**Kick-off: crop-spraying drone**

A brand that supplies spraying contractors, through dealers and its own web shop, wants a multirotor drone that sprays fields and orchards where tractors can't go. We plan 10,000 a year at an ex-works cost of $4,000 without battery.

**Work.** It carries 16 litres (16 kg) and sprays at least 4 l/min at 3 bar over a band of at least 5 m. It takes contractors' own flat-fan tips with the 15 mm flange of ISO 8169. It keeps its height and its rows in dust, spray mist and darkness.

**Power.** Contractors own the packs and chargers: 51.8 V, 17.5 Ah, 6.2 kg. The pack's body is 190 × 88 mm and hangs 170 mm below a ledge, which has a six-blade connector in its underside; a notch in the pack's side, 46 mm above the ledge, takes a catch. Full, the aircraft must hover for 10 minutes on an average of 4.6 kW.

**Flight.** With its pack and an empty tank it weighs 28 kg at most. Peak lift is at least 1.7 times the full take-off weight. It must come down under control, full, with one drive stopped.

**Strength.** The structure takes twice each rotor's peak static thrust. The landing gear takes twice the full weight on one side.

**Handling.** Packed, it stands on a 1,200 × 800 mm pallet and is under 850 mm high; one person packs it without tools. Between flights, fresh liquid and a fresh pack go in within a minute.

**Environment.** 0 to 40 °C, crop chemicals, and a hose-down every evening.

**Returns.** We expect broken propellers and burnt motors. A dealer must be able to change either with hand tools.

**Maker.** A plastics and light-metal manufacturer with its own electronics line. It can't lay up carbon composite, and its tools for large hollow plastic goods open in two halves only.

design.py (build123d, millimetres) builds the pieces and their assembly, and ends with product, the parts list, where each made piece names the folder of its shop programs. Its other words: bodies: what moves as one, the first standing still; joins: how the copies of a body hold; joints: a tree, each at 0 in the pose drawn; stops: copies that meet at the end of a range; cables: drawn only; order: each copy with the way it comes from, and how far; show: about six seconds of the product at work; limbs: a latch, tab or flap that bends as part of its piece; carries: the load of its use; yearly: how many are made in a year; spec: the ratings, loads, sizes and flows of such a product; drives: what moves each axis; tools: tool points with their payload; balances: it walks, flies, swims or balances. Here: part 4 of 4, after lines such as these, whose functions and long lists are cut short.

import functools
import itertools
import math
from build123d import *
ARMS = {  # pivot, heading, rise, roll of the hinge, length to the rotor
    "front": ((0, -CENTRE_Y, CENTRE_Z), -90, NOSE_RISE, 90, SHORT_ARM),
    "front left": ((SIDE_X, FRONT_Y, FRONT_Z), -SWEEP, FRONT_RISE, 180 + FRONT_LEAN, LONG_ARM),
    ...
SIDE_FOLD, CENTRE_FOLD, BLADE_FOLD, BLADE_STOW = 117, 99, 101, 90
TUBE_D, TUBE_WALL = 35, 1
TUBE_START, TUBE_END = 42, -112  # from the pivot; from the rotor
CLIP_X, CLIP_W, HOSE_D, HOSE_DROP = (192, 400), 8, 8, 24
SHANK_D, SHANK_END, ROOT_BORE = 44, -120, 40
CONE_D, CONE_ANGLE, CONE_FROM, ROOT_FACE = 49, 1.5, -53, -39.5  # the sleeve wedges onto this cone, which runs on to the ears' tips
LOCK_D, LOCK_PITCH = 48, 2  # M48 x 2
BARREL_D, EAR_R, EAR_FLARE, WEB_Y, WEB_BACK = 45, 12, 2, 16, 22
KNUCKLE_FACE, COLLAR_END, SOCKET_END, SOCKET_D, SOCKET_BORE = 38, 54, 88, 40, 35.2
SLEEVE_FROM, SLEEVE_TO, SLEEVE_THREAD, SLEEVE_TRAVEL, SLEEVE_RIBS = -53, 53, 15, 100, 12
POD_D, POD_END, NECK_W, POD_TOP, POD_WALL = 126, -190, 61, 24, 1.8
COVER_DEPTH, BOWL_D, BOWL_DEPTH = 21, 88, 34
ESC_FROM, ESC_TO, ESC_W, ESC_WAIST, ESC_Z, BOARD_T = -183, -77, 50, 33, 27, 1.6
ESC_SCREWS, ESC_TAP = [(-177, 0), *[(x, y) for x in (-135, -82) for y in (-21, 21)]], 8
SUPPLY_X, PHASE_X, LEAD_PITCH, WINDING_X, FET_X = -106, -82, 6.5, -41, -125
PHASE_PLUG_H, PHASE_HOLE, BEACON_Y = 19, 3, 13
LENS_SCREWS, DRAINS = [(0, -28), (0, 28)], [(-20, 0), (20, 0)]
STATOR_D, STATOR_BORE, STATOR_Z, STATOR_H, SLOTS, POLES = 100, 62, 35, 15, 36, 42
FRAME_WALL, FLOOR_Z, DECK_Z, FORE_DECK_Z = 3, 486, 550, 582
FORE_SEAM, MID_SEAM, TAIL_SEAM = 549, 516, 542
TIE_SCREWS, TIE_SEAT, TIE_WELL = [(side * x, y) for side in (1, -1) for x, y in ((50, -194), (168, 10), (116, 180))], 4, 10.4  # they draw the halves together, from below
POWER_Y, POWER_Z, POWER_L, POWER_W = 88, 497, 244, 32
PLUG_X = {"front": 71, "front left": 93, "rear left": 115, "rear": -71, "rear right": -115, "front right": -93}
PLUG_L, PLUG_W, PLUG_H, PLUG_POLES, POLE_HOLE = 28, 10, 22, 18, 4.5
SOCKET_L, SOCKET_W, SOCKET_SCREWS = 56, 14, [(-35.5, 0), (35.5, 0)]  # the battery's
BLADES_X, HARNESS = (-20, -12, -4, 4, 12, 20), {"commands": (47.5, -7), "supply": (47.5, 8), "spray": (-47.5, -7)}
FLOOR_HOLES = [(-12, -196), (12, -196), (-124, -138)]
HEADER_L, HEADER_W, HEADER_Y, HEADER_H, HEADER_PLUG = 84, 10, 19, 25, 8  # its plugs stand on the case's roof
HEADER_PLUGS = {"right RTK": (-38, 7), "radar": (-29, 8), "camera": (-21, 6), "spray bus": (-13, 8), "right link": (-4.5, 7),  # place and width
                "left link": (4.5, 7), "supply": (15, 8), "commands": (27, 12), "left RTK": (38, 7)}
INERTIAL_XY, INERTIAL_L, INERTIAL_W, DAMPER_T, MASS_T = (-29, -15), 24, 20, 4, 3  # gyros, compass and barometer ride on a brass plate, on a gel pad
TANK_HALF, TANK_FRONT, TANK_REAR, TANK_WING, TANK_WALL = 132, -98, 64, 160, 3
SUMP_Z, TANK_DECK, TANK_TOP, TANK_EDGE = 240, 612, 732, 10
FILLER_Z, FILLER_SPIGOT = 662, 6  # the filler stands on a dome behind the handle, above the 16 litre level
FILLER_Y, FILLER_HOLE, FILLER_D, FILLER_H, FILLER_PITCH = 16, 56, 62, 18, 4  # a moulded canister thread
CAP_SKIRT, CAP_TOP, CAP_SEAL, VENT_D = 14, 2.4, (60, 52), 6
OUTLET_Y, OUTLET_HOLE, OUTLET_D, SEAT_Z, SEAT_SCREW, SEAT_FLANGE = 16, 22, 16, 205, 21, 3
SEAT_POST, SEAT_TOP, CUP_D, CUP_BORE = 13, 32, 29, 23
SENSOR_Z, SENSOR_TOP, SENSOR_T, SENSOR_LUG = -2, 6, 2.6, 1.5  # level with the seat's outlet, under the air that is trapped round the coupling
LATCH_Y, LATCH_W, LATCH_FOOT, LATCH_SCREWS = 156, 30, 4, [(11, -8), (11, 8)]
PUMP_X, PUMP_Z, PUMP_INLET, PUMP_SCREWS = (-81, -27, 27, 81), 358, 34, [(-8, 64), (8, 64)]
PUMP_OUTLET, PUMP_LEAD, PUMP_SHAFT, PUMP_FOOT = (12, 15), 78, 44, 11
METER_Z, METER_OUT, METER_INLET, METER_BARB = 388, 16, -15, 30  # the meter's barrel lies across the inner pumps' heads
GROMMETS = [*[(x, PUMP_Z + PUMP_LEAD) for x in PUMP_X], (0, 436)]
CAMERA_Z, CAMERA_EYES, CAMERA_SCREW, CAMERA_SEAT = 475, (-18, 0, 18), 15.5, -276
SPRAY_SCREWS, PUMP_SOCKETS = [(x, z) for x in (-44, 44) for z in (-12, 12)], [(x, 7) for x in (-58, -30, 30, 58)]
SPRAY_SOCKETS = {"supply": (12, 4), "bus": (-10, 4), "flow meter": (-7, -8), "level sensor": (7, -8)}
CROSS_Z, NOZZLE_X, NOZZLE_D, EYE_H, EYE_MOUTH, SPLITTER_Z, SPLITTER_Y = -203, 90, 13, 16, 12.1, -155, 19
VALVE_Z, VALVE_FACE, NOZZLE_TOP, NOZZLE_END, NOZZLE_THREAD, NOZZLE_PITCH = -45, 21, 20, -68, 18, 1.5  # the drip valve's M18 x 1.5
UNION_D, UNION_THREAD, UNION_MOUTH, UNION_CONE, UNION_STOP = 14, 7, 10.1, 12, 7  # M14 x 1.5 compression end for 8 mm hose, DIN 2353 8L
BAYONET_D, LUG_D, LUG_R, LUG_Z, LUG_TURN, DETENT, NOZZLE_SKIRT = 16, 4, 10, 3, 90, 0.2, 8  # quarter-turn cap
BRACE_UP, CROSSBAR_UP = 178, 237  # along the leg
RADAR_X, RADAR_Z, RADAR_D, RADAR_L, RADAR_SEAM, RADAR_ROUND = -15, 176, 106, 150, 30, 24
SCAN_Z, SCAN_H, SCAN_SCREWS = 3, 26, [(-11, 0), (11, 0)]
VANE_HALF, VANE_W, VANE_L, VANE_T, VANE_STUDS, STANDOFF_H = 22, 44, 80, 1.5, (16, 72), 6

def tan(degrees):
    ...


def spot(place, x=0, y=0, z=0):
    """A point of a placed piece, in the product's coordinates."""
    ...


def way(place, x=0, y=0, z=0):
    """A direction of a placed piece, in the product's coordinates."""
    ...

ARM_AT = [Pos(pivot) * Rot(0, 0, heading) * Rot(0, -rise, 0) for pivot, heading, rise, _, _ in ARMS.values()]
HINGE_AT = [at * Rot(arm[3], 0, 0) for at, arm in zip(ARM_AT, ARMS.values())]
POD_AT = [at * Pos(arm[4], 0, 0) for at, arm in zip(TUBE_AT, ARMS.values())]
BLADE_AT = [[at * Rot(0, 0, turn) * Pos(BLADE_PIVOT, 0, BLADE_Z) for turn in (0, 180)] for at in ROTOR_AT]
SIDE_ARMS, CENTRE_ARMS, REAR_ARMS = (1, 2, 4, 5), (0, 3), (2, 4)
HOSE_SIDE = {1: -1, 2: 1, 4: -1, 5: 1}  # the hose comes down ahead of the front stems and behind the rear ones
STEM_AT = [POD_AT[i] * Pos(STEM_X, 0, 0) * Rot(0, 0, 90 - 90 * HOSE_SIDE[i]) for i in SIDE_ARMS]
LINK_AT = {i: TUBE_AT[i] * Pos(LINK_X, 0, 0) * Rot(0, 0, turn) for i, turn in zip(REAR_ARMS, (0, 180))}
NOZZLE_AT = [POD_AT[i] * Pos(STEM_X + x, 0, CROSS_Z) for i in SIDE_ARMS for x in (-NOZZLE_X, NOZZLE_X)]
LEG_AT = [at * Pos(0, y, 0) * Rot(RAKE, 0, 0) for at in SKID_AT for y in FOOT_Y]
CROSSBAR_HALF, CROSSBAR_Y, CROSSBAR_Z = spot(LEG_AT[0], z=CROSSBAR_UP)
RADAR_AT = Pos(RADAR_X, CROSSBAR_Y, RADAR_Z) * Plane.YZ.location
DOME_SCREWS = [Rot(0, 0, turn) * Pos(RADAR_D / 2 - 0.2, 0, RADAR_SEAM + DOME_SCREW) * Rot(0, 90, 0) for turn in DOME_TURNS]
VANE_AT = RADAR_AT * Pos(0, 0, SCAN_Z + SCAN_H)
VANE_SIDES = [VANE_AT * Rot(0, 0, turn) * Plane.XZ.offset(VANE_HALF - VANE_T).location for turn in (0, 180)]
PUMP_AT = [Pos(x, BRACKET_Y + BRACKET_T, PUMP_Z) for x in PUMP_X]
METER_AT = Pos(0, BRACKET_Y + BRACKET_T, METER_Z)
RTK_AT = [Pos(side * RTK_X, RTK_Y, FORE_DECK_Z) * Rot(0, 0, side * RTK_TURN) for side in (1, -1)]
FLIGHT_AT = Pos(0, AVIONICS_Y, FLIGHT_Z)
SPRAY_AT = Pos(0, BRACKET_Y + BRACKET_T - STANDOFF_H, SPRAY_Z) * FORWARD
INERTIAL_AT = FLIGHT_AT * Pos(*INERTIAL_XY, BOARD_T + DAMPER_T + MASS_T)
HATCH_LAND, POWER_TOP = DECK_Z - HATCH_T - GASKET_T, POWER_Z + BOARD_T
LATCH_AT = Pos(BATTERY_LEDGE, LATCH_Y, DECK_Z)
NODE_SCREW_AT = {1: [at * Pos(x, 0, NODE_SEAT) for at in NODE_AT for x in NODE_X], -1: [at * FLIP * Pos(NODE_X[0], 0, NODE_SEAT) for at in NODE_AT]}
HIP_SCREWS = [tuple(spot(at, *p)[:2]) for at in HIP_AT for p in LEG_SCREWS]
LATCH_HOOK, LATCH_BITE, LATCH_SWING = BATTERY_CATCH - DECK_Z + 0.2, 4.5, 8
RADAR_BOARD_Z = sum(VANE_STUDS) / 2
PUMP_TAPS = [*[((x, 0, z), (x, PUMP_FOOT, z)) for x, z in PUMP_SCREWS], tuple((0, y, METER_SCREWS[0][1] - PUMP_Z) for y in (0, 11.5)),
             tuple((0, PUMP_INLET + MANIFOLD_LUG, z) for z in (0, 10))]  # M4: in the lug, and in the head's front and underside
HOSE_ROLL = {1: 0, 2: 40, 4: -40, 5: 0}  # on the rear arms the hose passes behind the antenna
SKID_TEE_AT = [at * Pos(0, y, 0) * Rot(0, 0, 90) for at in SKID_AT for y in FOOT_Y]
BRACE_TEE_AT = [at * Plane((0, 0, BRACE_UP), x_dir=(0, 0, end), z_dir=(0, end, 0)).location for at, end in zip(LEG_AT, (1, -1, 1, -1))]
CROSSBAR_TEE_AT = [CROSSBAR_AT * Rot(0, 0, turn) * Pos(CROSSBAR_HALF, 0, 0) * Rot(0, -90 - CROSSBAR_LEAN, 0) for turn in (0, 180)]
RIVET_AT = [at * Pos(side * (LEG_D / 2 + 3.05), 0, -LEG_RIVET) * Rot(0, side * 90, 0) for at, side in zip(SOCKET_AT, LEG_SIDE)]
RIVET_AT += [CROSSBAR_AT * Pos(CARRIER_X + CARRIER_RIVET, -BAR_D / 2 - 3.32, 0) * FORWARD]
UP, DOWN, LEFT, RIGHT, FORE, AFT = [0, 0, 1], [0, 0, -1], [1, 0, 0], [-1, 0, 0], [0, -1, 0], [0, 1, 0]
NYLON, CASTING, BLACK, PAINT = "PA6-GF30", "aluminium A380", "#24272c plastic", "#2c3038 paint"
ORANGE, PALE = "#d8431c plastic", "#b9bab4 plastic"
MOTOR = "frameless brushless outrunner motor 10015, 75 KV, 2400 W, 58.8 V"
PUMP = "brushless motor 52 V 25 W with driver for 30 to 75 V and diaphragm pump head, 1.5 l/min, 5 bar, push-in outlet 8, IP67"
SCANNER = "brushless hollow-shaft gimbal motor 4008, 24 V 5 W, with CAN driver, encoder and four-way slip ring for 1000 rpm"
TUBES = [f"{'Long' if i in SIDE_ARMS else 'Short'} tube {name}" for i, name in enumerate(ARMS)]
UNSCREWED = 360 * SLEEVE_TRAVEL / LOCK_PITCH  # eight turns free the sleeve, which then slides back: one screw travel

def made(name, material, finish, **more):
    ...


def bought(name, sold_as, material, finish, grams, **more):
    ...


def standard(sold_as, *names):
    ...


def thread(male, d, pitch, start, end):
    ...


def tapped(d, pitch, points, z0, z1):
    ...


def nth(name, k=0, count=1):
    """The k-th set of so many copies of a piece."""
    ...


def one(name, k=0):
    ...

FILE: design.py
def put(names, source=None, travel=30):
    return {"put": [names] if isinstance(names, str) else names, **({"from": source, "travel": travel} if source else {})}


def group(name, *steps):
    return {"group": name, "steps": list(steps)}


def on(body, place, *points):
    return [(body, Vector(spot(place, *p))) for p in points]


def fixed(*points):
    return on("frame", Location(), *points)


def cable(d, finish, corners):
    """A cable along straight runs between corners, bent at three diameters."""
    runs = [(b - a).normalized() for (_, a), (_, b) in zip(corners, corners[1:])]
    through = [(*corners[0], runs[0])]
    for (body, corner), before, after in zip(corners[1:], runs, runs[1:]):
        reach = 3.1 * d * tan(before.get_angle(after) / 2)
        through += [(body, corner - before * reach, before), (body, corner + after * reach, after)] if reach > 0.5 else [(body, corner, after)]
    through.append((*corners[-1], runs[-1]))
    return {"d": d, "finish": finish, "through": [[body, [round(v, 2) for v in at], [round(v, 4) for v in run]] for body, at, run in through]}


pieces = {
    **made("Lower frame", NYLON, BLACK), **made("Upper frame", NYLON, BLACK), **made("Nose cover", "ASA", "#33373f plastic"), **made("Cowl", "ASA", ORANGE),
    **made("Avionics case", CASTING, PAINT), **made("Avionics gasket", "foam", "black rubber"), **made("Antenna shell", "ASA", BLACK),
    **made("Header gasket", "foam", "black rubber"), **made("Inertial mass", "brass C260", "brass"),
    **made("Battery latch", "acetal (POM)", BLACK), **made("Power hatch", NYLON, BLACK), **made("Hatch gasket", "foam", "black rubber"),
    **made("Side root", CASTING, PAINT), **made("Centre root", CASTING, PAINT), **made("Friction washer", "rubber EPDM", "black rubber"),
    **made("Knuckle", CASTING, PAINT, threads=[thread(True, LOCK_D, LOCK_PITCH, (COLLAR_END, 0, 0), (KNUCKLE_FACE, 0, 0))]),
    **made("Lock sleeve", "PBT-GF30", BLACK, threads=[thread(False, LOCK_D, LOCK_PITCH, (SLEEVE_TO - SLEEVE_THREAD, 0, 0), (SLEEVE_TO, 0, 0))]),
    **{name: made(name, "aluminium 7075-T6", PAINT)[name] for name in TUBES}, **made("Hose clip", "PA6", BLACK),
    **made("Motor mount", CASTING, PAINT), **made("Pod cover", NYLON, BLACK), **made("Controller lid", CASTING, PAINT), **made("Lens", "PC", "#8c1a10 plastic"),
    **made("Motor base", CASTING, PAINT), **made("Rotor bell", CASTING, PAINT), **made("Motor shaft", "stainless steel 303", "stainless steel"),
    **made("Hub plate", "aluminium 6061-T6", PAINT), **made("Hub top plate", "aluminium 6061-T6", PAINT), **made("Blade CCW", NYLON, BLACK), **made("Blade CW", NYLON, BLACK),
    **made("Drop stem", NYLON, BLACK),
    **made("Nozzle body", "acetal (POM)", BLACK, threads=[thread(True, NOZZLE_THREAD, NOZZLE_PITCH, (VALVE_FACE, 0, VALVE_Z), (VALVE_FACE - 9, 0, VALVE_Z)),
                                                           thread(True, UNION_D, NOZZLE_PITCH, (0, 0, NOZZLE_TOP), (0, 0, NOZZLE_TOP - UNION_THREAD))]),
    **made("Nozzle cap", "PA6", ORANGE), **made("Nozzle gasket", "rubber FKM", "black rubber"),
    **made("Tank", "HDPE", "#e6e8ea plastic"),
    **made("Filler neck", "HDPE", "#e6e8ea plastic"),
    **made("Cap gasket", "rubber FKM", "black rubber"), **made("Seat boot", "rubber FKM", "black rubber"),
    **made("Tank cap", "PP", BLACK),
    **made("Valve seat", "PP", BLACK), **made("Pump bracket", "aluminium 5052-H32", PAINT), **made("Manifold", "PP", PALE), **made("Manifold plug", "PP", PALE),
    **made("Leg", "aluminium 6061-T6", PAINT), **made("Front leg", "aluminium 6061-T6", PAINT),
    **made("Skid", "aluminium 6061-T6", PAINT), **made("Brace", "aluminium 6061-T6", PAINT), **made("Crossbar", "aluminium 6061-T6", PAINT),
    **made("Skid clamp", NYLON, BLACK), **made("Skid clamp cap", NYLON, BLACK), **made("Brace clamp", NYLON, BLACK), **made("Brace clamp cap", NYLON, BLACK),
    **made("Crossbar clamp", NYLON, BLACK), **made("Crossbar clamp cap", NYLON, BLACK), **made("Skid cap", "rubber EPDM", "black rubber"),
    **made("Left leg socket", NYLON, BLACK), **made("Right leg socket", NYLON, BLACK),
    **made("Radar carrier", NYLON, BLACK), **made("Radar base", CASTING, "#85898e paint"), **made("Radar dome", "ASA", "#55595f plastic"),
    **made("Antenna bracket", "aluminium 5052-H32", "aluminium"),
    **made("Speed controller", "FR4", "green plastic"), **made("Power board", "FR4", "green plastic"), **made("Flight controller", "FR4", "green plastic"),
    **made("Inertial board", "FR4", "green plastic"), **made("Spray board", "FR4", "green plastic"), **made("Radar board", "FR4", "green plastic"),

    **bought("Stator", MOTOR, "electrical steel", "copper", 290), **bought("Magnet ring", MOTOR, "steel", PAINT, 150),
    "Bearing outer ring": {"bought": "BEARING 6901"}, "Bearing inner ring": {"bought": "BEARING 6901"},
    **bought("Bearing spacer", "ground sleeve IR 12 x 15 x 12", "bearing steel 100Cr6", "steel", 6),
    **bought("Pump", PUMP, "PP", BLACK, 260, threads=[thread(False, 4, 0.7, *tap) for tap in PUMP_TAPS]), **bought("Pump rotor", PUMP, "stainless steel", "steel", 60),
    **bought("Radar stator", SCANNER, "aluminium", "black paint", 60, threads=tapped(3, 0.5, SCAN_SCREWS, 0, 6.5)),
    **bought("Radar rotor", SCANNER, "aluminium", "black paint", 40, threads=tapped(3, 0.5, SCAN_SCREWS, SCAN_H, SCAN_H - 7.5)),
    **bought("Battery", "lithium polymer battery pack 14S 51.8 V 17.5 Ah, with protection board, fuse, thermistor and power switch", "PC", "#3a3e44 plastic", 6200),
    **bought("Battery socket", "six-blade battery connector 80 V 300 A, board mount, with sealing flange", "PBT", BLACK, 90,
             threads=tapped(3, 0.5, SOCKET_SCREWS, HATCH_LAND - POWER_TOP, HATCH_LAND - POWER_TOP - 8)),
    **bought("Arm plug", "sealed board socket with its keyed plug, two poles of 70 A and three signal pins, IP67", "PA6", BLACK, 12),
    **bought("Phase plug", "MR60 three-pole board socket with its plug, 60 A", "PA6", "yellow plastic", 7),
    **bought("Avionics header", "sealed board connector with flange, 22 pins and four 50 ohm coaxial contacts, with nine keyed plugs, IP67", "PBT", BLACK, 32),
    **bought("Breather", "self-adhesive vent patch 8 mm, membrane on a polyester backing, IP67", "PET", "white plastic", 0.03),
    **bought("Damper pad", "self-adhesive silicone gel damping pad 24 x 20 x 4", "silicone", "grey rubber", 2),
    **bought("Seam seal", "formed-in-place gasket, polyurethane sealant", "rubber", "black rubber", 3),
    **bought("RTK antenna", "active RTK helix antenna on mast, L1, 3 to 5 V on its coaxial lead", "ABS", BLACK, 45),
    **bought("Link antenna", "whip antenna 868/915 MHz with saddle for a 35 mm tube, lead and MCX plug", "ABS", BLACK, 14),
    **bought("Camera", "pilot's camera module with video sender and two LED spotlights, 12 V 4 W, IP67", "aluminium", "black paint", 55),
    **bought("Beacon", "red LED module 12 V 1 W, potted", "PC", "white plastic", 4),
    **bought("Thermal pad", "self-adhesive thermal gap pad 18 x 30 x 3.5, 6 W/mK", "silicone", "grey rubber", 5),
    **bought("Flow meter", "electromagnetic flow meter 0.45 to 5 l/min, 12 V", "PP", PALE, 130),
    **bought("Outlet valve", "spin-weld tank coupling 16 with shut-off valve, O-rings and 50 mesh strainer", "HDPE", BLACK, 18),
    **bought("Vent valve", "snap-in duckbill check valve for a 6 mm hole", "rubber FKM", "black rubber", 0.4),
    **bought("Level sensor", "flat capacitive liquid sensor with mounting lug, 3.3 V, IP67", "PBT", BLACK, 3),
    **bought("Splitter", "push-in tee for 8 mm hose, with mounting lug", "PBT", BLACK, 11),
    **bought("Hose nut", "compression nut M14 x 1.5 with gripping ferrule, for 8 mm hose", "PP", BLACK, 1.5, threads=tapped(UNION_D, NOZZLE_PITCH, [(0, 0)], -UNION_THREAD, 0)),
    **bought("Drip valve", "diaphragm check valve cap 0.7 bar, M18 x 1.5", "PP", ORANGE, 6, threads=[thread(False, NOZZLE_THREAD, NOZZLE_PITCH, (0, 0, -7), (0, 0, 0))]),
    **bought("Spray tip", "flat fan spray tip 110-015, 0.6 l/min at 3 bar", "acetal (POM)", ORANGE, 1.5),
    **bought("Grommet", "slit rubber grommet for a 12 mm hole, 12 x 8, 2 mm panel", "rubber", "black rubber", 1, flexible=True),
    **bought("Cable seal", "push-in cable seal for a 6 mm hole and a 4 mm cable, IP67", "rubber EPDM", "black rubber", 0.3),
    **bought("Radar stator screw", "sealing socket screw M3 x 8 with an O-ring in its head", "stainless steel 304", "stainless steel", 0.9, threads=[thread(True, 3, 0.5, (0, 0, 0), (0, 0, -8))]),
    **bought("Hinge bush", "flanged composite bush 8 x 10 x 7.5, flange 15", "bronze", "bronze", 2.4),
    **bought("Hinge pin", "hardened dowel pin 8 m6 x 45, ISO 8734, stainless C1", "stainless steel 420", "stainless steel", 17.5),
    **bought("Hub spacer", "aluminium press-in spacer M4 x 10, plain, outside 8, knurled shank 6", "aluminium", "black paint", 1),
    **bought("Blade washer", "PTFE washer 8.4 x 26 x 1", "PTFE", "white plastic", 1),
    **bought("Blade screw", "shoulder screw 8 x 16, M6, ISO 7379, 12.9", "alloy steel 12.9", "blackened steel", 13.5, threads=[thread(True, 6, 1, (0, 0, -2.6), (0, 0, -11))]),
    **bought("Shaft washer", "large washer M5, ISO 7093", "stainless steel 304", "stainless steel", 1.5),
    **bought("Rivet", "blind rivet 4 x 8, dome, aluminium, grip 3 to 5", "aluminium AlMg3.5", "black paint", 0.7, set=True),
    **bought("Arm rivet", "blind rivet 4 x 8, dome, aluminium, grip 3 to 5", "aluminium AlMg3.5", "black paint", 0.7, set=True),
    **bought("Pod screw", "socket head cap screw M4 x 12, ISO 4762, A2-70, with thread lock patch", "stainless steel 304", "blackened steel", 2, threads=[thread(True, 4, 0.7, (0, 0, 0), (0, 0, -12))]),
    **bought("Root screw", "flanged button head screw M6 x 16, ISO 7380-2, A2-70, with thread lock patch", "stainless steel 304", "blackened steel", 5, threads=[thread(True, 6, 1, (0, 0, 0), (0, 0, -16))]),
    "Port seal": {"bought": "ORING 7.5x1.8", "material": "rubber FKM"}, "Radar seal": {"bought": "ORING 97x2", "material": "silicone"}, "Standoff": {"bought": "STANDOFF M3x6"},
    "Blade damper": {"bought": "ORING 14x2.5", "material": "rubber EPDM"},
    **standard("ISO4762 M4x25", "Hub screw", "Manifold screw"), **standard("ISO4762 M4x12", "Lid screw", "Motor screw", "Radar screw", "Pump screw"),
    **standard("ISO4762 M3x8", "Controller screw", "Radar motor screw"), **standard("ISO4762 M3x6", "Radar board screw", "Spray board screw"), **standard("ISO7380 M5x10", "Shaft screw"),
    **standard("ISO10642 M3x10", "Socket screw"), **standard("ISO10642 M3x8", "Dome screw"), **standard("ISO7040 M6", "Blade nut"), **standard("ISO7089 M6", "Blade nut washer"),
    **standard("TAPPING 4.8x19", "Leg screw", "Frame screw"),
    **standard("TAPPING 3.5x13", "Hatch screw", "Antenna screw", "Case screw", "Nose screw", "Stem screw", "Seat screw", "Bracket screw", "Cowl screw", "Latch screw", "Clamp screw"),
    **standard("TAPPING 2.9x9.5", "Power board screw", "Flight controller screw", "Lens screw", "Splitter screw", "Camera screw"),
}

bodies = {"frame": ["Lower frame-1"]}
joins, joints, stops, drives, cables, arm_steps, late_steps, propeller_steps = ([] for _ in range(8))

# Rails: 51.8 V from the battery, behind its fuse and switch, 90 A in hover and 280 A at peak, through the blades to the power board.
#   Rotors: a 60 A fuse and two 12 AWG silicone leads, twisted (15 A in hover, 46 A at peak), with a sealed plug at each end, to each speed controller.
#   Three phase leads and a plug join it to its stator; no brake or encoder. It limits at 50 A, and watches its supply and its temperature.
#   Each controller makes its own 12 V; three cores in the same plugs bring its command, and without one it stops. The front one feeds the beacon.
#   12 V 1 A from the power board: flight controller (3 W, its own 3.3 V, also for the inertial board), and through its header the camera (4 W).
#   24 V 1 A from the power board, through the same header: the radar (15 W at most). Its motor and, over the slip ring, both its boards are on one CAN pair.
#   51.8 V behind a 3 A fuse to the spray board: four pumps (0.5 A each), each with supply, speed and tacho cores; 12 V for the flow meter, 3.3 V for the level sensor.
#   Coaxial leads join the two RTK antennas, which they also feed, and the two link antennas to the flight controller. The battery's button cuts all drives.
# The frame's harness is laid into the lower half with the arms; its ends come out by the floor's grommets, the hand holes and the hatch.
# Each arm's leads lie loose in its tube, and draw 25 from it as they bend round the hinge's pin.
# The power board and the speed controllers are potted up to their sockets and the other boards are lacquered; all are drawn bare
# Each bell with its magnets, and each propeller, is balanced as a unit; the putty and the trimming are left off
# The suction hose goes on over each barb, under an ear clamp; it is drawn to their tips
RED, DARK, GREY, HOSE = "red rubber", "black rubber", "grey rubber", "#c9cabb plastic"
LANE_X, LANE_Z = 144, 534  # cables run in the side beams
TAIL_LANE_X, TAIL_LANE_Y = -104, 213  # the rear arm's leads go round the battery's well
WIRE_PLUG = 3.5  # a lead enters its JST socket this far above the board
HOSE_BEND = ((-90, 10, -36), (-46, 16, -48), (-16, SPLITTER_Y, -72), (0, SPLITTER_Y, -108), (0, SPLITTER_Y, SPLITTER_Z + 20))  # from the arm down to the splitter
HINGE_LEAD = 10  # the leads pass the pin on the outside of the fold


def from_header(plug, x, y, z):
    """A lead's way from its plug on the avionics case, over to a hand hole, and down to z."""
    start = spot(FLIGHT_AT, HEADER_PLUGS[plug][0], HEADER_Y, BOARD_T + HEADER_H)
    return fixed(start, (*start[:2], start[2] + 13), (x, y, start[2] + 13), (x, y, z))


def to_power_board(socket, y, z):
    """A lead's way from a side beam, along the power bay at y and z, into its socket."""
    x, off = HARNESS[socket]
    return fixed((math.copysign(142, x), y, z), (x, y, z), (x, POWER_Y + off, POWER_TOP + WIRE_PLUG))


def to_spray_board(socket, reach):
    return on("frame", SPRAY_AT, *[(*socket, BOARD_T + WIRE_PLUG + z) for z in (reach, 0)])


def through_hinge(arm, hinge, y, z):
    return on("frame", hinge, (ROOT_FACE - 10, y, z), (-EAR_R, HINGE_LEAD + y, z)) + on(arm, hinge, (EAR_R, HINGE_LEAD + y, z), (TUBE_START + 4, y, z))


def to_root(i, lift):
    """The way of an arm's lead from above the power board to the mouth of its root."""
    side, z = math.copysign(1, list(PLUG_X.values())[i]), LANE_Z + lift
    return fixed(*{"front": [(154, POWER_Y, z), (154, 20, z - 22), (146, -96, z - 22), (100, -165, z - 12), (0, -180, z + 12)],
                   "rear": [(TAIL_LANE_X, POWER_Y + 4, z), (TAIL_LANE_X, 130, z - 4),
                            *[(x, y, MID_SEAM + lift) for x, y in ((TAIL_LANE_X, 180), (TAIL_LANE_X, TAIL_LANE_Y), (-19, TAIL_LANE_Y))], (0, TAIL_LANE_Y, z + 4)],
                   "front left": [(LANE_X, POWER_Y, z), (LANE_X, -60, z), (142, -97, z + 12)],
                   "front right": [(-LANE_X, POWER_Y, z), (-LANE_X, -60, z), (-142, -97, z + 12)]}.get(list(ARMS)[i], [(side * 126, 119, z - 6)]))

for i, (name, (_, _, _, _, length)) in enumerate(ARMS.items()):
    arm, sleeve, rotor = f"{name} arm", f"{name} sleeve", f"{name} rotor"
    hinge, pod = HINGE_AT[i], POD_AT[i]
    out, up, down = way(pod, x=1), way(pod, z=1), way(pod, z=-1)
    knuckle, lock, mount, cover, lid, base, stator, magnets, bell, shaft = (one(n, i) for n in (
        "Knuckle", "Lock sleeve", "Motor mount", "Pod cover", "Controller lid", "Motor base", "Stator", "Magnet ring", "Rotor bell", "Motor shaft"))
    bushes, drags, outer, inner, arm_rivets = (nth(n, i, 2) for n in ("Hinge bush", "Friction washer", "Bearing outer ring", "Bearing inner ring", "Arm rivet"))
    pin, controller, plate, top_plate = (one(n, i) for n in ("Hinge pin", "Speed controller", "Hub plate", "Hub top plate"))
    blades, washers, spacers = nth("Blade CW" if i % 2 else "Blade CCW", i // 2, 2), nth("Blade washer", i, 4), nth("Hub spacer", i, 4)
    root = one("Side root", SIDE_ARMS.index(i)) if i in SIDE_ARMS else one("Centre root", CENTRE_ARMS.index(i))
    boom, plugs, board_screws = one(TUBES[i]), [one("Arm plug", len(ARMS) + i), one("Phase plug", i)], nth("Controller screw", i, len(ESC_SCREWS))
    whips = nth("Link antenna", REAR_ARMS.index(i)) if i in REAR_ARMS else []
    clips = nth("Hose clip", SIDE_ARMS.index(i), 2) if i in SIDE_ARMS else []

    bodies[arm] = [knuckle, *bushes, *drags, boom, *arm_rivets, *whips, *clips, mount, cover, lid, base, stator, *outer, controller, *plugs, one("Thermal pad", i),
                   *nth("Pod screw", i, 4), *nth("Lid screw", i, 4), *nth("Motor screw", i, 4), *board_screws]
    bodies[sleeve] = [lock]
    bodies[rotor] = [bell, magnets, shaft, *inner, one("Bearing spacer", i), one("Shaft washer", i), one("Shaft screw", i), plate, top_plate, *washers, *spacers, *nth("Hub screw", i, 4),
                     *[c for n in ("Blade screw", "Blade nut washer", "Blade nut") for c in nth(n, i, 2)]]
    joins += [[boom, knuckle, "glue"], [boom, mount, "clamp"], [boom, cover, "clamp"],
              [stator, base, "glue"], [magnets, bell, "glue"], [shaft, bell, "press"], [one("Thermal pad", i), mount, "glue"], *[[c, boom, "glue"] for c in whips + clips],
              *[[c, controller, "solder"] for c in plugs], *[[a, b, "press"] for some, b in (([pin], root), (bushes, knuckle), (outer, base), (spacers, plate)) for a in some]]
    joins += [[screw, tapped_in, "glue"] for kind, count, tapped_in in (("Shaft screw", 1, shaft), ("Hub screw", 4, bell), ("Motor screw", 4, base))
              for screw in nth(kind, i, count)]  # thread locker

    # The blades fold inboard. The rear arms swing first, and pass under the front ones. Open, an arm is locked by its sleeve; folded, its washers hold it.
    stowed = {sleeve: UNSCREWED, f"{name} blade A": BLADE_STOW, f"{name} blade B": -BLADE_STOW}
    fold = SIDE_FOLD if i in SIDE_ARMS else CENTRE_FOLD
    joints += [{"name": f"{name} fold", "type": "hinge", "on": "frame", "moves": arm, "at": spot(hinge), "axis": way(hinge, z=-1), "range": [0, fold], "after": stowed, "holds_by": [drags[0], root]},
               {"name": sleeve, "type": "screw", "on": arm, "moves": sleeve, "at": spot(hinge), "axis": out, "pitch": LOCK_PITCH, "range": [0, UNSCREWED], "comes_out": True},
               {"name": rotor, "type": "hinge", "on": arm, "moves": rotor, "at": spot(pod, z=STATOR_Z), "axis": up}]
    stops += [{"joint": f"{name} fold", "at": end, "between": [knuckle, root]} for end in (0, fold)]
    for letter, blade, at, washer, damper in zip("AB", blades, BLADE_AT[i], washers[2:], nth("Blade damper", i, 2)):
        bodies[f"{name} blade {letter}"] = [blade, damper]
        joints.append({"name": f"{name} blade {letter}", "type": "hinge", "on": rotor, "moves": f"{name} blade {letter}", "at": spot(at), "axis": up,
                       "range": [-BLADE_FOLD, BLADE_FOLD], "holds_by": [washer, damper]})
    drives.append({"joint": rotor, "by": [stator, magnets], "rated": 2.5, "peak": 5.5, "speed": 21000})

    plug = PLUG_X[name]
    for d, colour, y, lift in ((4, RED, PLUG_POLES / 2, 4.2), (4, DARK, -PLUG_POLES / 2, 0), (3, GREY, 0, -3.8)):
        cables.append(cable(d, colour, fixed((plug, POWER_Y + y, POWER_TOP + PLUG_H), (plug, POWER_Y + y, LANE_Z + 4 + lift / 2)) + to_root(i, lift) + on("frame", ARM_AT[i], (SHANK_END + 12, 0, lift))
                            + through_hinge(arm, hinge, 0, lift) + on(arm, pod, (SUPPLY_X, y, -8), (SUPPLY_X, y, ESC_Z - PLUG_H))))
    for y in (-LEAD_PITCH, 0, LEAD_PITCH):
        cables.append(cable(3.5, DARK, on(arm, pod, (PHASE_X, y, ESC_Z - PHASE_PLUG_H), (PHASE_X, y, -4), (WINDING_X, y, -4), (WINDING_X, y, STATOR_Z - 3.5))))

    arm_steps += [
        group(f"{name} bell", put(bell), put(magnets, down), put(shaft, up, 50)),
        group(f"{name} motor", put(base), put([outer[0], inner[0]], down), put(one("Bearing spacer", i), up), put([outer[1], inner[1]], up), put(stator, up), put(f"@{name} bell", up, 50),
              put(one("Shaft washer", i), down), put(one("Shaft screw", i), down)),
        group(f"{name} controller", put(controller), put(plugs, down)),
        group(f"{name} pod", put(mount), put(f"@{name} motor", up), put(nth("Motor screw", i, 4), down, 40), put(one("Thermal pad", i), up),
              put(f"@{name} controller", up, 50), put(board_screws, up), put(lid, up), put(nth("Lid screw", i, 4), up)),
        group(arm, put(knuckle), *[put(c, way(hinge, z=end)) for pair in (bushes, drags) for c, end in zip(pair, (1, -1))], put(root, way(hinge, x=-1), 50),
              put(pin, way(hinge, z=1), 55), put(boom, out, 60), *[put(c, way(hinge, y=end), 15) for c, end in zip(arm_rivets, (-1, 1))], put(lock, out, length),
              *[put(c, way(LINK_AT[i], y=1)) for c in whips], *[put(c, out, length - 200) for c in clips], put(f"@{name} pod", up), put(cover, down), put(nth("Pod screw", i, 4), down, 40))]
    propeller_steps += [  # built upside down on its two pivots, and screwed to the bell as a unit
        group(f"{name} hub", put(plate), put(spacers, up)),
        group(f"{name} propeller", put(top_plate), put(nth("Blade screw", i, 2), up),
              *[put(names, down) for names in (washers[2:], nth("Blade damper", i, 2), blades, washers[:2], f"@{name} hub", nth("Blade nut washer", i, 2), nth("Blade nut", i, 2))]),
        put(f"@{name} propeller", up), put(nth("Hub screw", i, 4), up)]

    if i in SIDE_ARMS:
        k = SIDE_ARMS.index(i)
        stem, splitter, side = one("Drop stem", k), one("Splitter", k), math.copysign(1, plug)
        bodies[arm] += [stem, splitter, one("Splitter screw", k), *[c for n in ("Stem screw", "Nozzle body", "Hose nut", "Drip valve", "Nozzle gasket", "Spray tip", "Nozzle cap") for c in nth(n, k, 2)]]
        late_steps += [put(stem, down), put(nth("Stem screw", k, 2), down), put(splitter, way(STEM_AT[k], y=1)), put(one("Splitter screw", k), way(STEM_AT[k], y=1))]
        for n, end in ((2 * k, -1), (2 * k + 1, 1)):
            joins += [[one("Nozzle body", n), stem, "snap"], [one("Nozzle gasket", n), one("Nozzle cap", n), "press"]]
            late_steps += [group(f"nozzle cap {n + 1}", put(one("Nozzle cap", n)), put(one("Spray tip", n), up), put(one("Nozzle gasket", n), up)),
                           group(f"nozzle {n + 1}", put(one("Nozzle body", n)), put(one("Drip valve", n), out),
                                 {**put(f"@nozzle cap {n + 1}", down), "turn": {"at": spot(NOZZLE_AT[n]), "axis": down, "angle": LUG_TURN}},
                                 put(one("Hose nut", n), up)), put(f"@nozzle {n + 1}", way(pod, x=end))]
            cables.append(cable(HOSE_D, HOSE, on(arm, STEM_AT[k], (end * 20, SPLITTER_Y, SPLITTER_Z), (end * 34, SPLITTER_Y, SPLITTER_Z), (end * NOZZLE_X, 0, SPLITTER_Z),
                                                 (end * NOZZLE_X, 0, CROSS_Z + EYE_H / 2 + 4))))
        outlet = spot(PUMP_AT[{1: 3, 2: 2, 4: 1, 5: 0}[i]], *PUMP_OUTLET, 54)
        high = 466 if i in REAR_ARMS else 456
        under = [(side * 140, outlet[1], high), (side * 140, 134, 472)] if i in REAR_ARMS else [(side * 130, outlet[1], high)]
        cables.append(cable(HOSE_D, HOSE, fixed(outlet, (*outlet[:2], high), *under) + on("frame", ARM_AT[i], (-10, 0, -42))
                            + on(arm, ARM_AT[i] * Rot(HOSE_ROLL[i], 0, 0), (150, 0, -33), (CLIP_X[0] - 10, 0, -HOSE_DROP), (CLIP_X[1] + CLIP_W + 8, 0, -HOSE_DROP))
                            + on(arm, STEM_AT[k], *[(HOSE_SIDE[i] * x, y, z) for x, y, z in HOSE_BEND])))
    if i in REAR_ARMS:
        cables.append(cable(2, DARK, from_header(f"{name.split()[1]} link", side * 114, -139, 520) + fixed((side * 141, -98, 520), (side * 141, 70, 520), (side * 134, 121, 514))
                            + through_hinge(arm, hinge, 3.5, 0) + on(arm, LINK_AT[i], (0, 0, 0), (0, TUBE_D / 2 - 2, 0))))

folds = {j["name"]: j for j in joints if j["name"].endswith("fold")}
for side in ("left", "right"):
    folds[f"front {side} fold"]["after"].update({**folds[f"rear {side} fold"]["after"], f"rear {side} fold": SIDE_FOLD})

for k, at in enumerate(PUMP_AT):
    bodies[f"pump {k + 1}"] = nth("Pump rotor", k)
    joints.append({"name": f"pump {k + 1}", "type": "hinge", "on": "frame", "moves": f"pump {k + 1}", "at": spot(at, 0, PUMP_SHAFT, 50), "axis": UP})
    drives.append({"joint": f"pump {k + 1}", "by": [one("Pump", k), one("Pump rotor", k)], "rated": 0.06, "peak": 0.15, "speed": 18000})
    cables.append(cable(5, DARK, fixed(spot(at, 0, PUMP_SHAFT - 21, PUMP_LEAD), (PUMP_X[k], -200, PUMP_Z + PUMP_LEAD)) + to_spray_board(PUMP_SOCKETS[k], 17)))
for name, side, at in zip(("left", "right"), (1, -1), RTK_AT):
    cables.append(cable(3, DARK, from_header(f"{name} RTK", side * 120, -152, 554) + fixed(spot(at, z=-28), spot(at))))
meter_inlet = spot(METER_AT, METER_INLET, -METER_OUT, -METER_BARB)
(right_x, floor_y), left_hole, radar_hole = FLOOR_HOLES
cables += [
    cable(12, HOSE, fixed((-42, OUTLET_Y, SEAT_Z), (-94, OUTLET_Y, SEAT_Z), (-54, -112, SEAT_Z + 14), (-30, -112, 304), (*meter_inlet[:2], 322), meter_inlet)),  # suction
    cable(4, GREY, from_header("commands", 104, -145, 502) + fixed((141, -98, 502)) + to_power_board("commands", POWER_Y - 4.5, 525)),  # eight cores
    cable(3.5, RED, from_header("supply", 94, -150, 507) + fixed((141, -96, 507)) + to_power_board("supply", POWER_Y + 4.5, 525)),  # 24 V, 12 V, return and the battery's voltage
    cable(4, RED, to_spray_board(SPRAY_SOCKETS["supply"], 13)[::-1] + fixed((*left_hole, 508), (-100, -130, 508), (-142, -98, 508)) + to_power_board("spray", POWER_Y - 4.5, 525)),
    cable(3, GREY, from_header("spray bus", -94, -154, 514) + fixed((right_x + 2, floor_y, 514)) + to_spray_board(SPRAY_SOCKETS["bus"], 13)),
    cable(3, DARK, from_header("camera", -104, -147, 504) + fixed((right_x - 2, floor_y, 504), (right_x - 2, floor_y, 472), (-16, -216, 472), (-22, -230, 480),
                                                                  (-22, CAMERA_SEAT + 22, 480))),
    cable(4, DARK, from_header("radar", *radar_hole, 446) + fixed(spot(LEG_AT[2], 0, -13.5, 400), spot(LEG_AT[2], 0, -13.5, CROSSBAR_UP + 44), (-170, CROSSBAR_Y - 12, CROSSBAR_Z),
                                                                  (-38, CROSSBAR_Y - 12, CROSSBAR_Z), (-34, CROSSBAR_Y, RADAR_Z), (RADAR_X + SCAN_Z, CROSSBAR_Y, RADAR_Z))),
    cable(3, DARK, fixed(spot(METER_AT), (0, -160, METER_Z), (0, -160, GROMMETS[4][1] - 2), (0, -196, GROMMETS[4][1] - 2))
          + to_spray_board(SPRAY_SOCKETS["flow meter"], 13)),
    cable(2.5, DARK, fixed((0, OUTLET_Y - CUP_D / 2 - SENSOR_T, SEAT_Z + SENSOR_TOP - 1), (-3, OUTLET_Y - 32, SEAT_Z + 20), (-10, -40, SEAT_Z + 27), (-10, -106, SEAT_Z + 27), (0, -110, 340),
                           (0, -110, GROMMETS[4][1] + 2), (0, -192, GROMMETS[4][1] + 2)) + to_spray_board(SPRAY_SOCKETS["level sensor"], 9)),
    cable(2, RED, on("front arm", POD_AT[0], (PHASE_X, BEACON_Y, ESC_Z - WIRE_PLUG), (PHASE_X, BEACON_Y, -9), (*DRAINS[0], -9), (*DRAINS[0], -BOWL_DEPTH - 7), (-5, 0, -BOWL_DEPTH - 5))),  # beacon
    *[cable(0.8, GREY, on("frame", INERTIAL_AT * Pos(INERTIAL_L / 2, k - 1.5, 1.5), (-2, 0, BOARD_T), (4, 0, BOARD_T), (6, 0, -MASS_T - DAMPER_T), (13, 0, -MASS_T - DAMPER_T)))
      for k in range(4)],  # four limp cores to the inertial board
    *[cable(2, GREY, on("radar", VANE_AT * Rot(0, 0, turn), (1.5, 0, -1), (1.5, 0, 14), (32, -6, 40), (32, -VANE_HALF - 8.5, RADAR_BOARD_Z), (22.8, -VANE_HALF - 8.5, RADAR_BOARD_Z))) for turn in (0, 180)],
]

bodies.update({
    "radar": ["Radar rotor-1", "Antenna bracket-1", *nth("Radar motor screw", 0, 2), *nth("Standoff", 0, 4), *nth("Radar board", 0, 2), *nth("Radar board screw", 0, 4)],
    "tank": ["Tank-1", "Filler neck-1", "Outlet valve-1"], "tank cap": ["Tank cap-1", "Cap gasket-1", "Vent valve-1"], "battery": ["Battery-1"]})
joints += [
    {"name": "radar", "type": "hinge", "on": "frame", "moves": "radar", "at": spot(VANE_AT), "axis": LEFT},
    {"name": "tank", "type": "slide", "on": "frame", "moves": "tank", "at": [0, OUTLET_Y, DECK_Z], "axis": UP, "range": [0, 400], "loose": True},
    {"name": "tank cap", "type": "screw", "on": "tank", "moves": "tank cap", "at": [0, FILLER_Y, FILLER_Z], "axis": UP, "pitch": FILLER_PITCH, "range": [0, 360 * CAP_SKIRT / FILLER_PITCH], "comes_out": True},
    {"name": "battery", "type": "slide", "on": "frame", "moves": "battery", "at": [0, LATCH_Y, DECK_Z], "axis": UP, "range": [0, 260], "comes_out": True, "after": {"latch": LATCH_SWING},
     "holds_by": "hand"}]  # on its way in and out; seated, the latch holds it
stops.append({"joint": "battery", "at": 0, "between": ["Battery-1", "Upper frame-1"]})
drives.append({"joint": "radar", "by": ["Radar stator-1", "Radar rotor-1"], "rated": 0.04, "peak": 0.1, "speed": 5400})

SOCKETS = nth("Left leg socket", 0, 2) + nth("Right leg socket", 0, 2)
LEGS = [one(name, k) for k in (0, 1) for name in ("Front leg", "Leg")]
joins += [
    ["Battery socket-1", "Power board-1", "solder"], *[[c, "Power board-1", "solder"] for c in nth("Arm plug", 0, 6)], ["Avionics header-1", "Flight controller-1", "solder"],
    *[[one("Antenna shell", k), one("RTK antenna", k), "glue"] for k in (0, 1)], ["Beacon-1", "Pod cover-1", "glue"],
    ["Damper pad-1", "Flight controller-1", "glue"], ["Inertial mass-1", "Damper pad-1", "glue"], ["Inertial board-1", "Inertial mass-1", "glue"], ["Breather-1", "Avionics case-1", "glue"],
    ["Seam seal-1", "Lower frame-1", "glue"], ["Seat boot-1", "Valve seat-1", "snap"], *[[c, "Pump bracket-1", "press"] for c in nth("Standoff", 1, 4)],
    ["Cap gasket-1", "Tank cap-1", "press"], ["Vent valve-1", "Tank cap-1", "snap"], ["Cable seal-1", "Radar base-1", "press"],
    ["Filler neck-1", "Tank-1", "weld"], ["Outlet valve-1", "Tank-1", "weld"], *[[c, "Manifold-1", "weld"] for c in nth("Manifold plug", 0, 2)],
    *[[c, "Antenna bracket-1", "press"] for c in nth("Standoff", 0, 4)], ["Radar carrier-1", "Crossbar-1", "glue"],
    *[[one(half, k), other, "clamp"] for half in ("Crossbar clamp", "Crossbar clamp cap") for k in (0, 1) for other in ("Crossbar-1", LEGS[2 * k])]]
for k in range(4):
    joins += [[one(f"{bar} {half}", k), other, "clamp"] for bar in ("Skid", "Brace") for half in ("clamp", "clamp cap") for other in (one(bar, k // 2), LEGS[k])]
    joins += [[one("Skid cap", k), one("Skid", k // 2), "press"], [SOCKETS[k], LEGS[k], "glue"]]
bodies["front arm"] += ["Lens-1", "Beacon-1", *nth("Lens screw", 0, 2)]


def rivets(*numbers):
    return [put(one("Rivet", k), way(RIVET_AT[k], z=1), 15) for k in numbers]


def gear_side(k, name):
    steps = [put(one("Brace", k))]
    for bar, at, tubes, screws in (("Brace", BRACE_TEE_AT[2 * k], LEGS[2 * k:2 * k + 2], 2 + k), ("Skid", SKID_TEE_AT[2 * k], nth("Skid", k), k)):
        steps += [put(nth(f"{bar} clamp", k, 2), way(at, y=1)), *[put(names, way(at, y=-1)) for names in (tubes, nth(f"{bar} clamp cap", k, 2), nth("Clamp screw", screws, 4))]]
    return group(f"{name} gear", *steps, put(one("Skid cap", 2 * k), FORE), put(one("Skid cap", 2 * k + 1), AFT),
                 put(SOCKETS[2 * k:2 * k + 2], way(LEG_AT[2 * k], z=1), 50), *rivets(2 * k, 2 * k + 1))


def crossbar_end(k, name):
    at = CROSSBAR_TEE_AT[k]
    return [put(one("Crossbar clamp", k), way(at, y=1)), *[put(names, way(at, y=-1)) for names in (f"@{name} gear", one("Crossbar clamp cap", k), nth("Clamp screw", 8 + k, 2))]]


order = [
    put("Lower frame-1"), *[put(grommet, UP, 80) for grommet in nth("Grommet", 0, 3)],
    group("power board", put("Power board-1"), put(["Battery socket-1", *nth("Arm plug", 0, 6)], UP)), put("@power board", UP, 70), put(nth("Power board screw", 0, 4), UP, 70),
    *arm_steps, *[put(f"@{name} arm", UP, 80) for name in ARMS],
    {**put("Seam seal-1"), "in_place": "poured"}, put("Upper frame-1", UP, 100), put(nth("Frame screw", 0, len(TIE_SCREWS)), DOWN, 90),
    *[put(one("Root screw", k), way(at, z=1), 50) for k, at in enumerate(NODE_SCREW_AT[1] + NODE_SCREW_AT[-1])],  # each half is bolted to every root
    put("Hatch gasket-1", UP, 50), put("Power hatch-1", UP, 50), put(nth("Hatch screw", 0, 4) + nth("Socket screw", 0, 2), UP, 50),
    *[step for k in (0, 1) for step in (group(f"antenna {k + 1}", put(one("RTK antenna", k)), put(one("Antenna shell", k), UP, 140)), put(f"@antenna {k + 1}", UP))],
    put(nth("Antenna screw", 0, 4), UP),
    gear_side(0, "left"), gear_side(1, "right"),
    group("scan motor", put(["Radar stator-1", "Radar rotor-1"]), put("Antenna bracket-1", LEFT), put(nth("Radar motor screw", 0, 2), LEFT, 100),
          *[step for k, at in enumerate(VANE_SIDES) for step in (put(nth("Standoff", k, 2), way(at, z=-1), 12), put(one("Radar board", k), way(at, z=1)), put(nth("Radar board screw", k, 2), way(at, z=1)))]),
    group("radar", put("Radar base-1"), put("@scan motor", LEFT), put(nth("Radar stator screw", 0, 2), RIGHT), put("Cable seal-1", RIGHT),
          put("Radar seal-1", LEFT, 120), put("Radar dome-1", LEFT, 130), *[put(one("Dome screw", k), way(RADAR_AT * at, z=1)) for k, at in enumerate(DOME_SCREWS)]),
    group("landing gear", put("Crossbar-1"), put("Radar carrier-1", LEFT, 200), *rivets(4), put("Valve seat-1", RIGHT, 40), put("Level sensor-1", RIGHT, 40), put(nth("Seat screw", 0, 2), RIGHT),
          put("Seat boot-1", UP), put("@radar", RIGHT, 130), put(nth("Radar screw", 0, 2), LEFT), *crossbar_end(0, "left"), *crossbar_end(1, "right")),
    put("@landing gear", DOWN), put(nth("Leg screw", 0, len(HIP_SCREWS)), DOWN, 60),
    group("spray module", put("Pump bracket-1"), put(nth("Standoff", 1, 4), AFT, 12), put(nth("Grommet", 0, 8)[3:], FORE, 20), put("Spray board-1", FORE), put(nth("Spray board screw", 0, 4), FORE)),
    put("@spray module", DOWN), put(nth("Bracket screw", 0, 4), DOWN),
    *[put([one("Pump", k), one("Pump rotor", k)], DOWN, 100) for k in range(4)], put(nth("Pump screw", 0, 8), FORE),
    group("manifold", put("Manifold-1"), put("Manifold plug-1", LEFT), put("Manifold plug-2", RIGHT)), put(nth("Port seal", 0, 4), DOWN), put("@manifold", DOWN, 60), put(nth("Manifold screw", 0, 2), DOWN),
    group("flow meter", put("Flow meter-1"), put("Port seal-5", AFT)), put("@flow meter", FORE, 40), put(nth("Pump screw", 4, 2), FORE),
    group("cowl", put("Cowl-1"), put("Camera-1", AFT, 130), put(nth("Camera screw", 0, 2), AFT, 130)), put("@cowl", FORE, 130), put(nth("Cowl screw", 0, 4), AFT),
    group("flight controller", put("Flight controller-1"), *[put(name, UP) for name in ("Avionics header-1", "Damper pad-1", "Inertial mass-1", "Inertial board-1", "Header gasket-1")]),
    put("Avionics gasket-1", UP), put("@flight controller", UP), put(nth("Flight controller screw", 0, 4), UP), group("case", put("Avionics case-1"), put("Breather-1", DOWN)),
    put("@case", UP), put(nth("Case screw", 0, 4), UP), put("Nose cover-1", UP, 60), put(nth("Nose screw", 0, 4), UP, 70),
    put("Battery latch-1", UP), put(nth("Latch screw", 0, 2), UP),
    put("Beacon-1", way(POD_AT[0], z=-1)), put("Lens-1", way(POD_AT[0], z=-1)), put(nth("Lens screw", 0, 2), way(POD_AT[0], z=-1)), *late_steps, *propeller_steps]
order += [group("cap", put("Tank cap-1"), put("Cap gasket-1", DOWN), put("Vent valve-1", UP)),
          group("tank", put("Tank-1"), put("Filler neck-1", UP), put("Outlet valve-1", DOWN, 60), {**put("@cap", UP, CAP_SKIRT + 2), "lead": FILLER_PITCH, "at": [0, FILLER_Y, FILLER_Z]}), put("@tank", UP, 420), put("Battery-1", UP, 280)]

spraying = {**{f"{name} rotor": (-1) ** i * 1800 for i, name in enumerate(ARMS)}, **{f"pump {k + 1}": 1800 for k in range(4)}, "radar": 720}
unlocked = {joint: spraying.get(joint, 0) + value for fold in folds.values() for joint, value in fold["after"].items() if joint not in folds}

product = {
    "name": "Agricultural spraying hexacopter, 16 litres",
    "yearly": 10000,
    "pieces": pieces, "bodies": bodies, "joins": joins, "joints": joints, "stops": stops, "drives": drives, "cables": cables, "order": order,
    "limbs": [{"name": "latch", "of": "Battery latch-1", "box": [[-LATCH_BITE - 1, -LATCH_W, 6], [9, LATCH_W, LATCH_HOOK + 20]], "at": spot(LATCH_AT, 2, 0, 6), "axis": AFT, "range": [0, LATCH_SWING]}],
    "tools": [{"on": "Tank-1", "at": [0, (TANK_FRONT + TANK_REAR) / 2, 470], "payload_kg": 16}],
    "balances": True,
    "carries": [{"on": ["Tank-1"], "newtons": 160}],
    "show": [{"move": spraying, "seconds": 3.5, "steady": True}, {"move": unlocked, "seconds": 1.2},
             {"move": {name: fold["range"][1] for name, fold in folds.items() if not name.startswith(("front left", "front right"))}, "seconds": 1.2},
             {"move": {"front left fold": SIDE_FOLD, "front right fold": SIDE_FOLD}, "seconds": 1.2}],
    "spec": {"grams": 24700, "size": [None, None, TANK_TOP], "volts": 51.8, "watts": 4600, "run_hours": 0.17,
             "flows": [{"of": "water", "bar": 3, "in": spot(NOZZLE_AT[0], z=NOZZLE_TOP - 2), "out": spot(NOZZLE_AT[0], z=NOZZLE_END - 5)}],
             "loads": [{"on": one("Motor mount", i), "newtons": 265, "way": UP, "at": spot(POD_AT[i], z=POD_TOP)} for i in (0, 1, 2, 3)]},
}
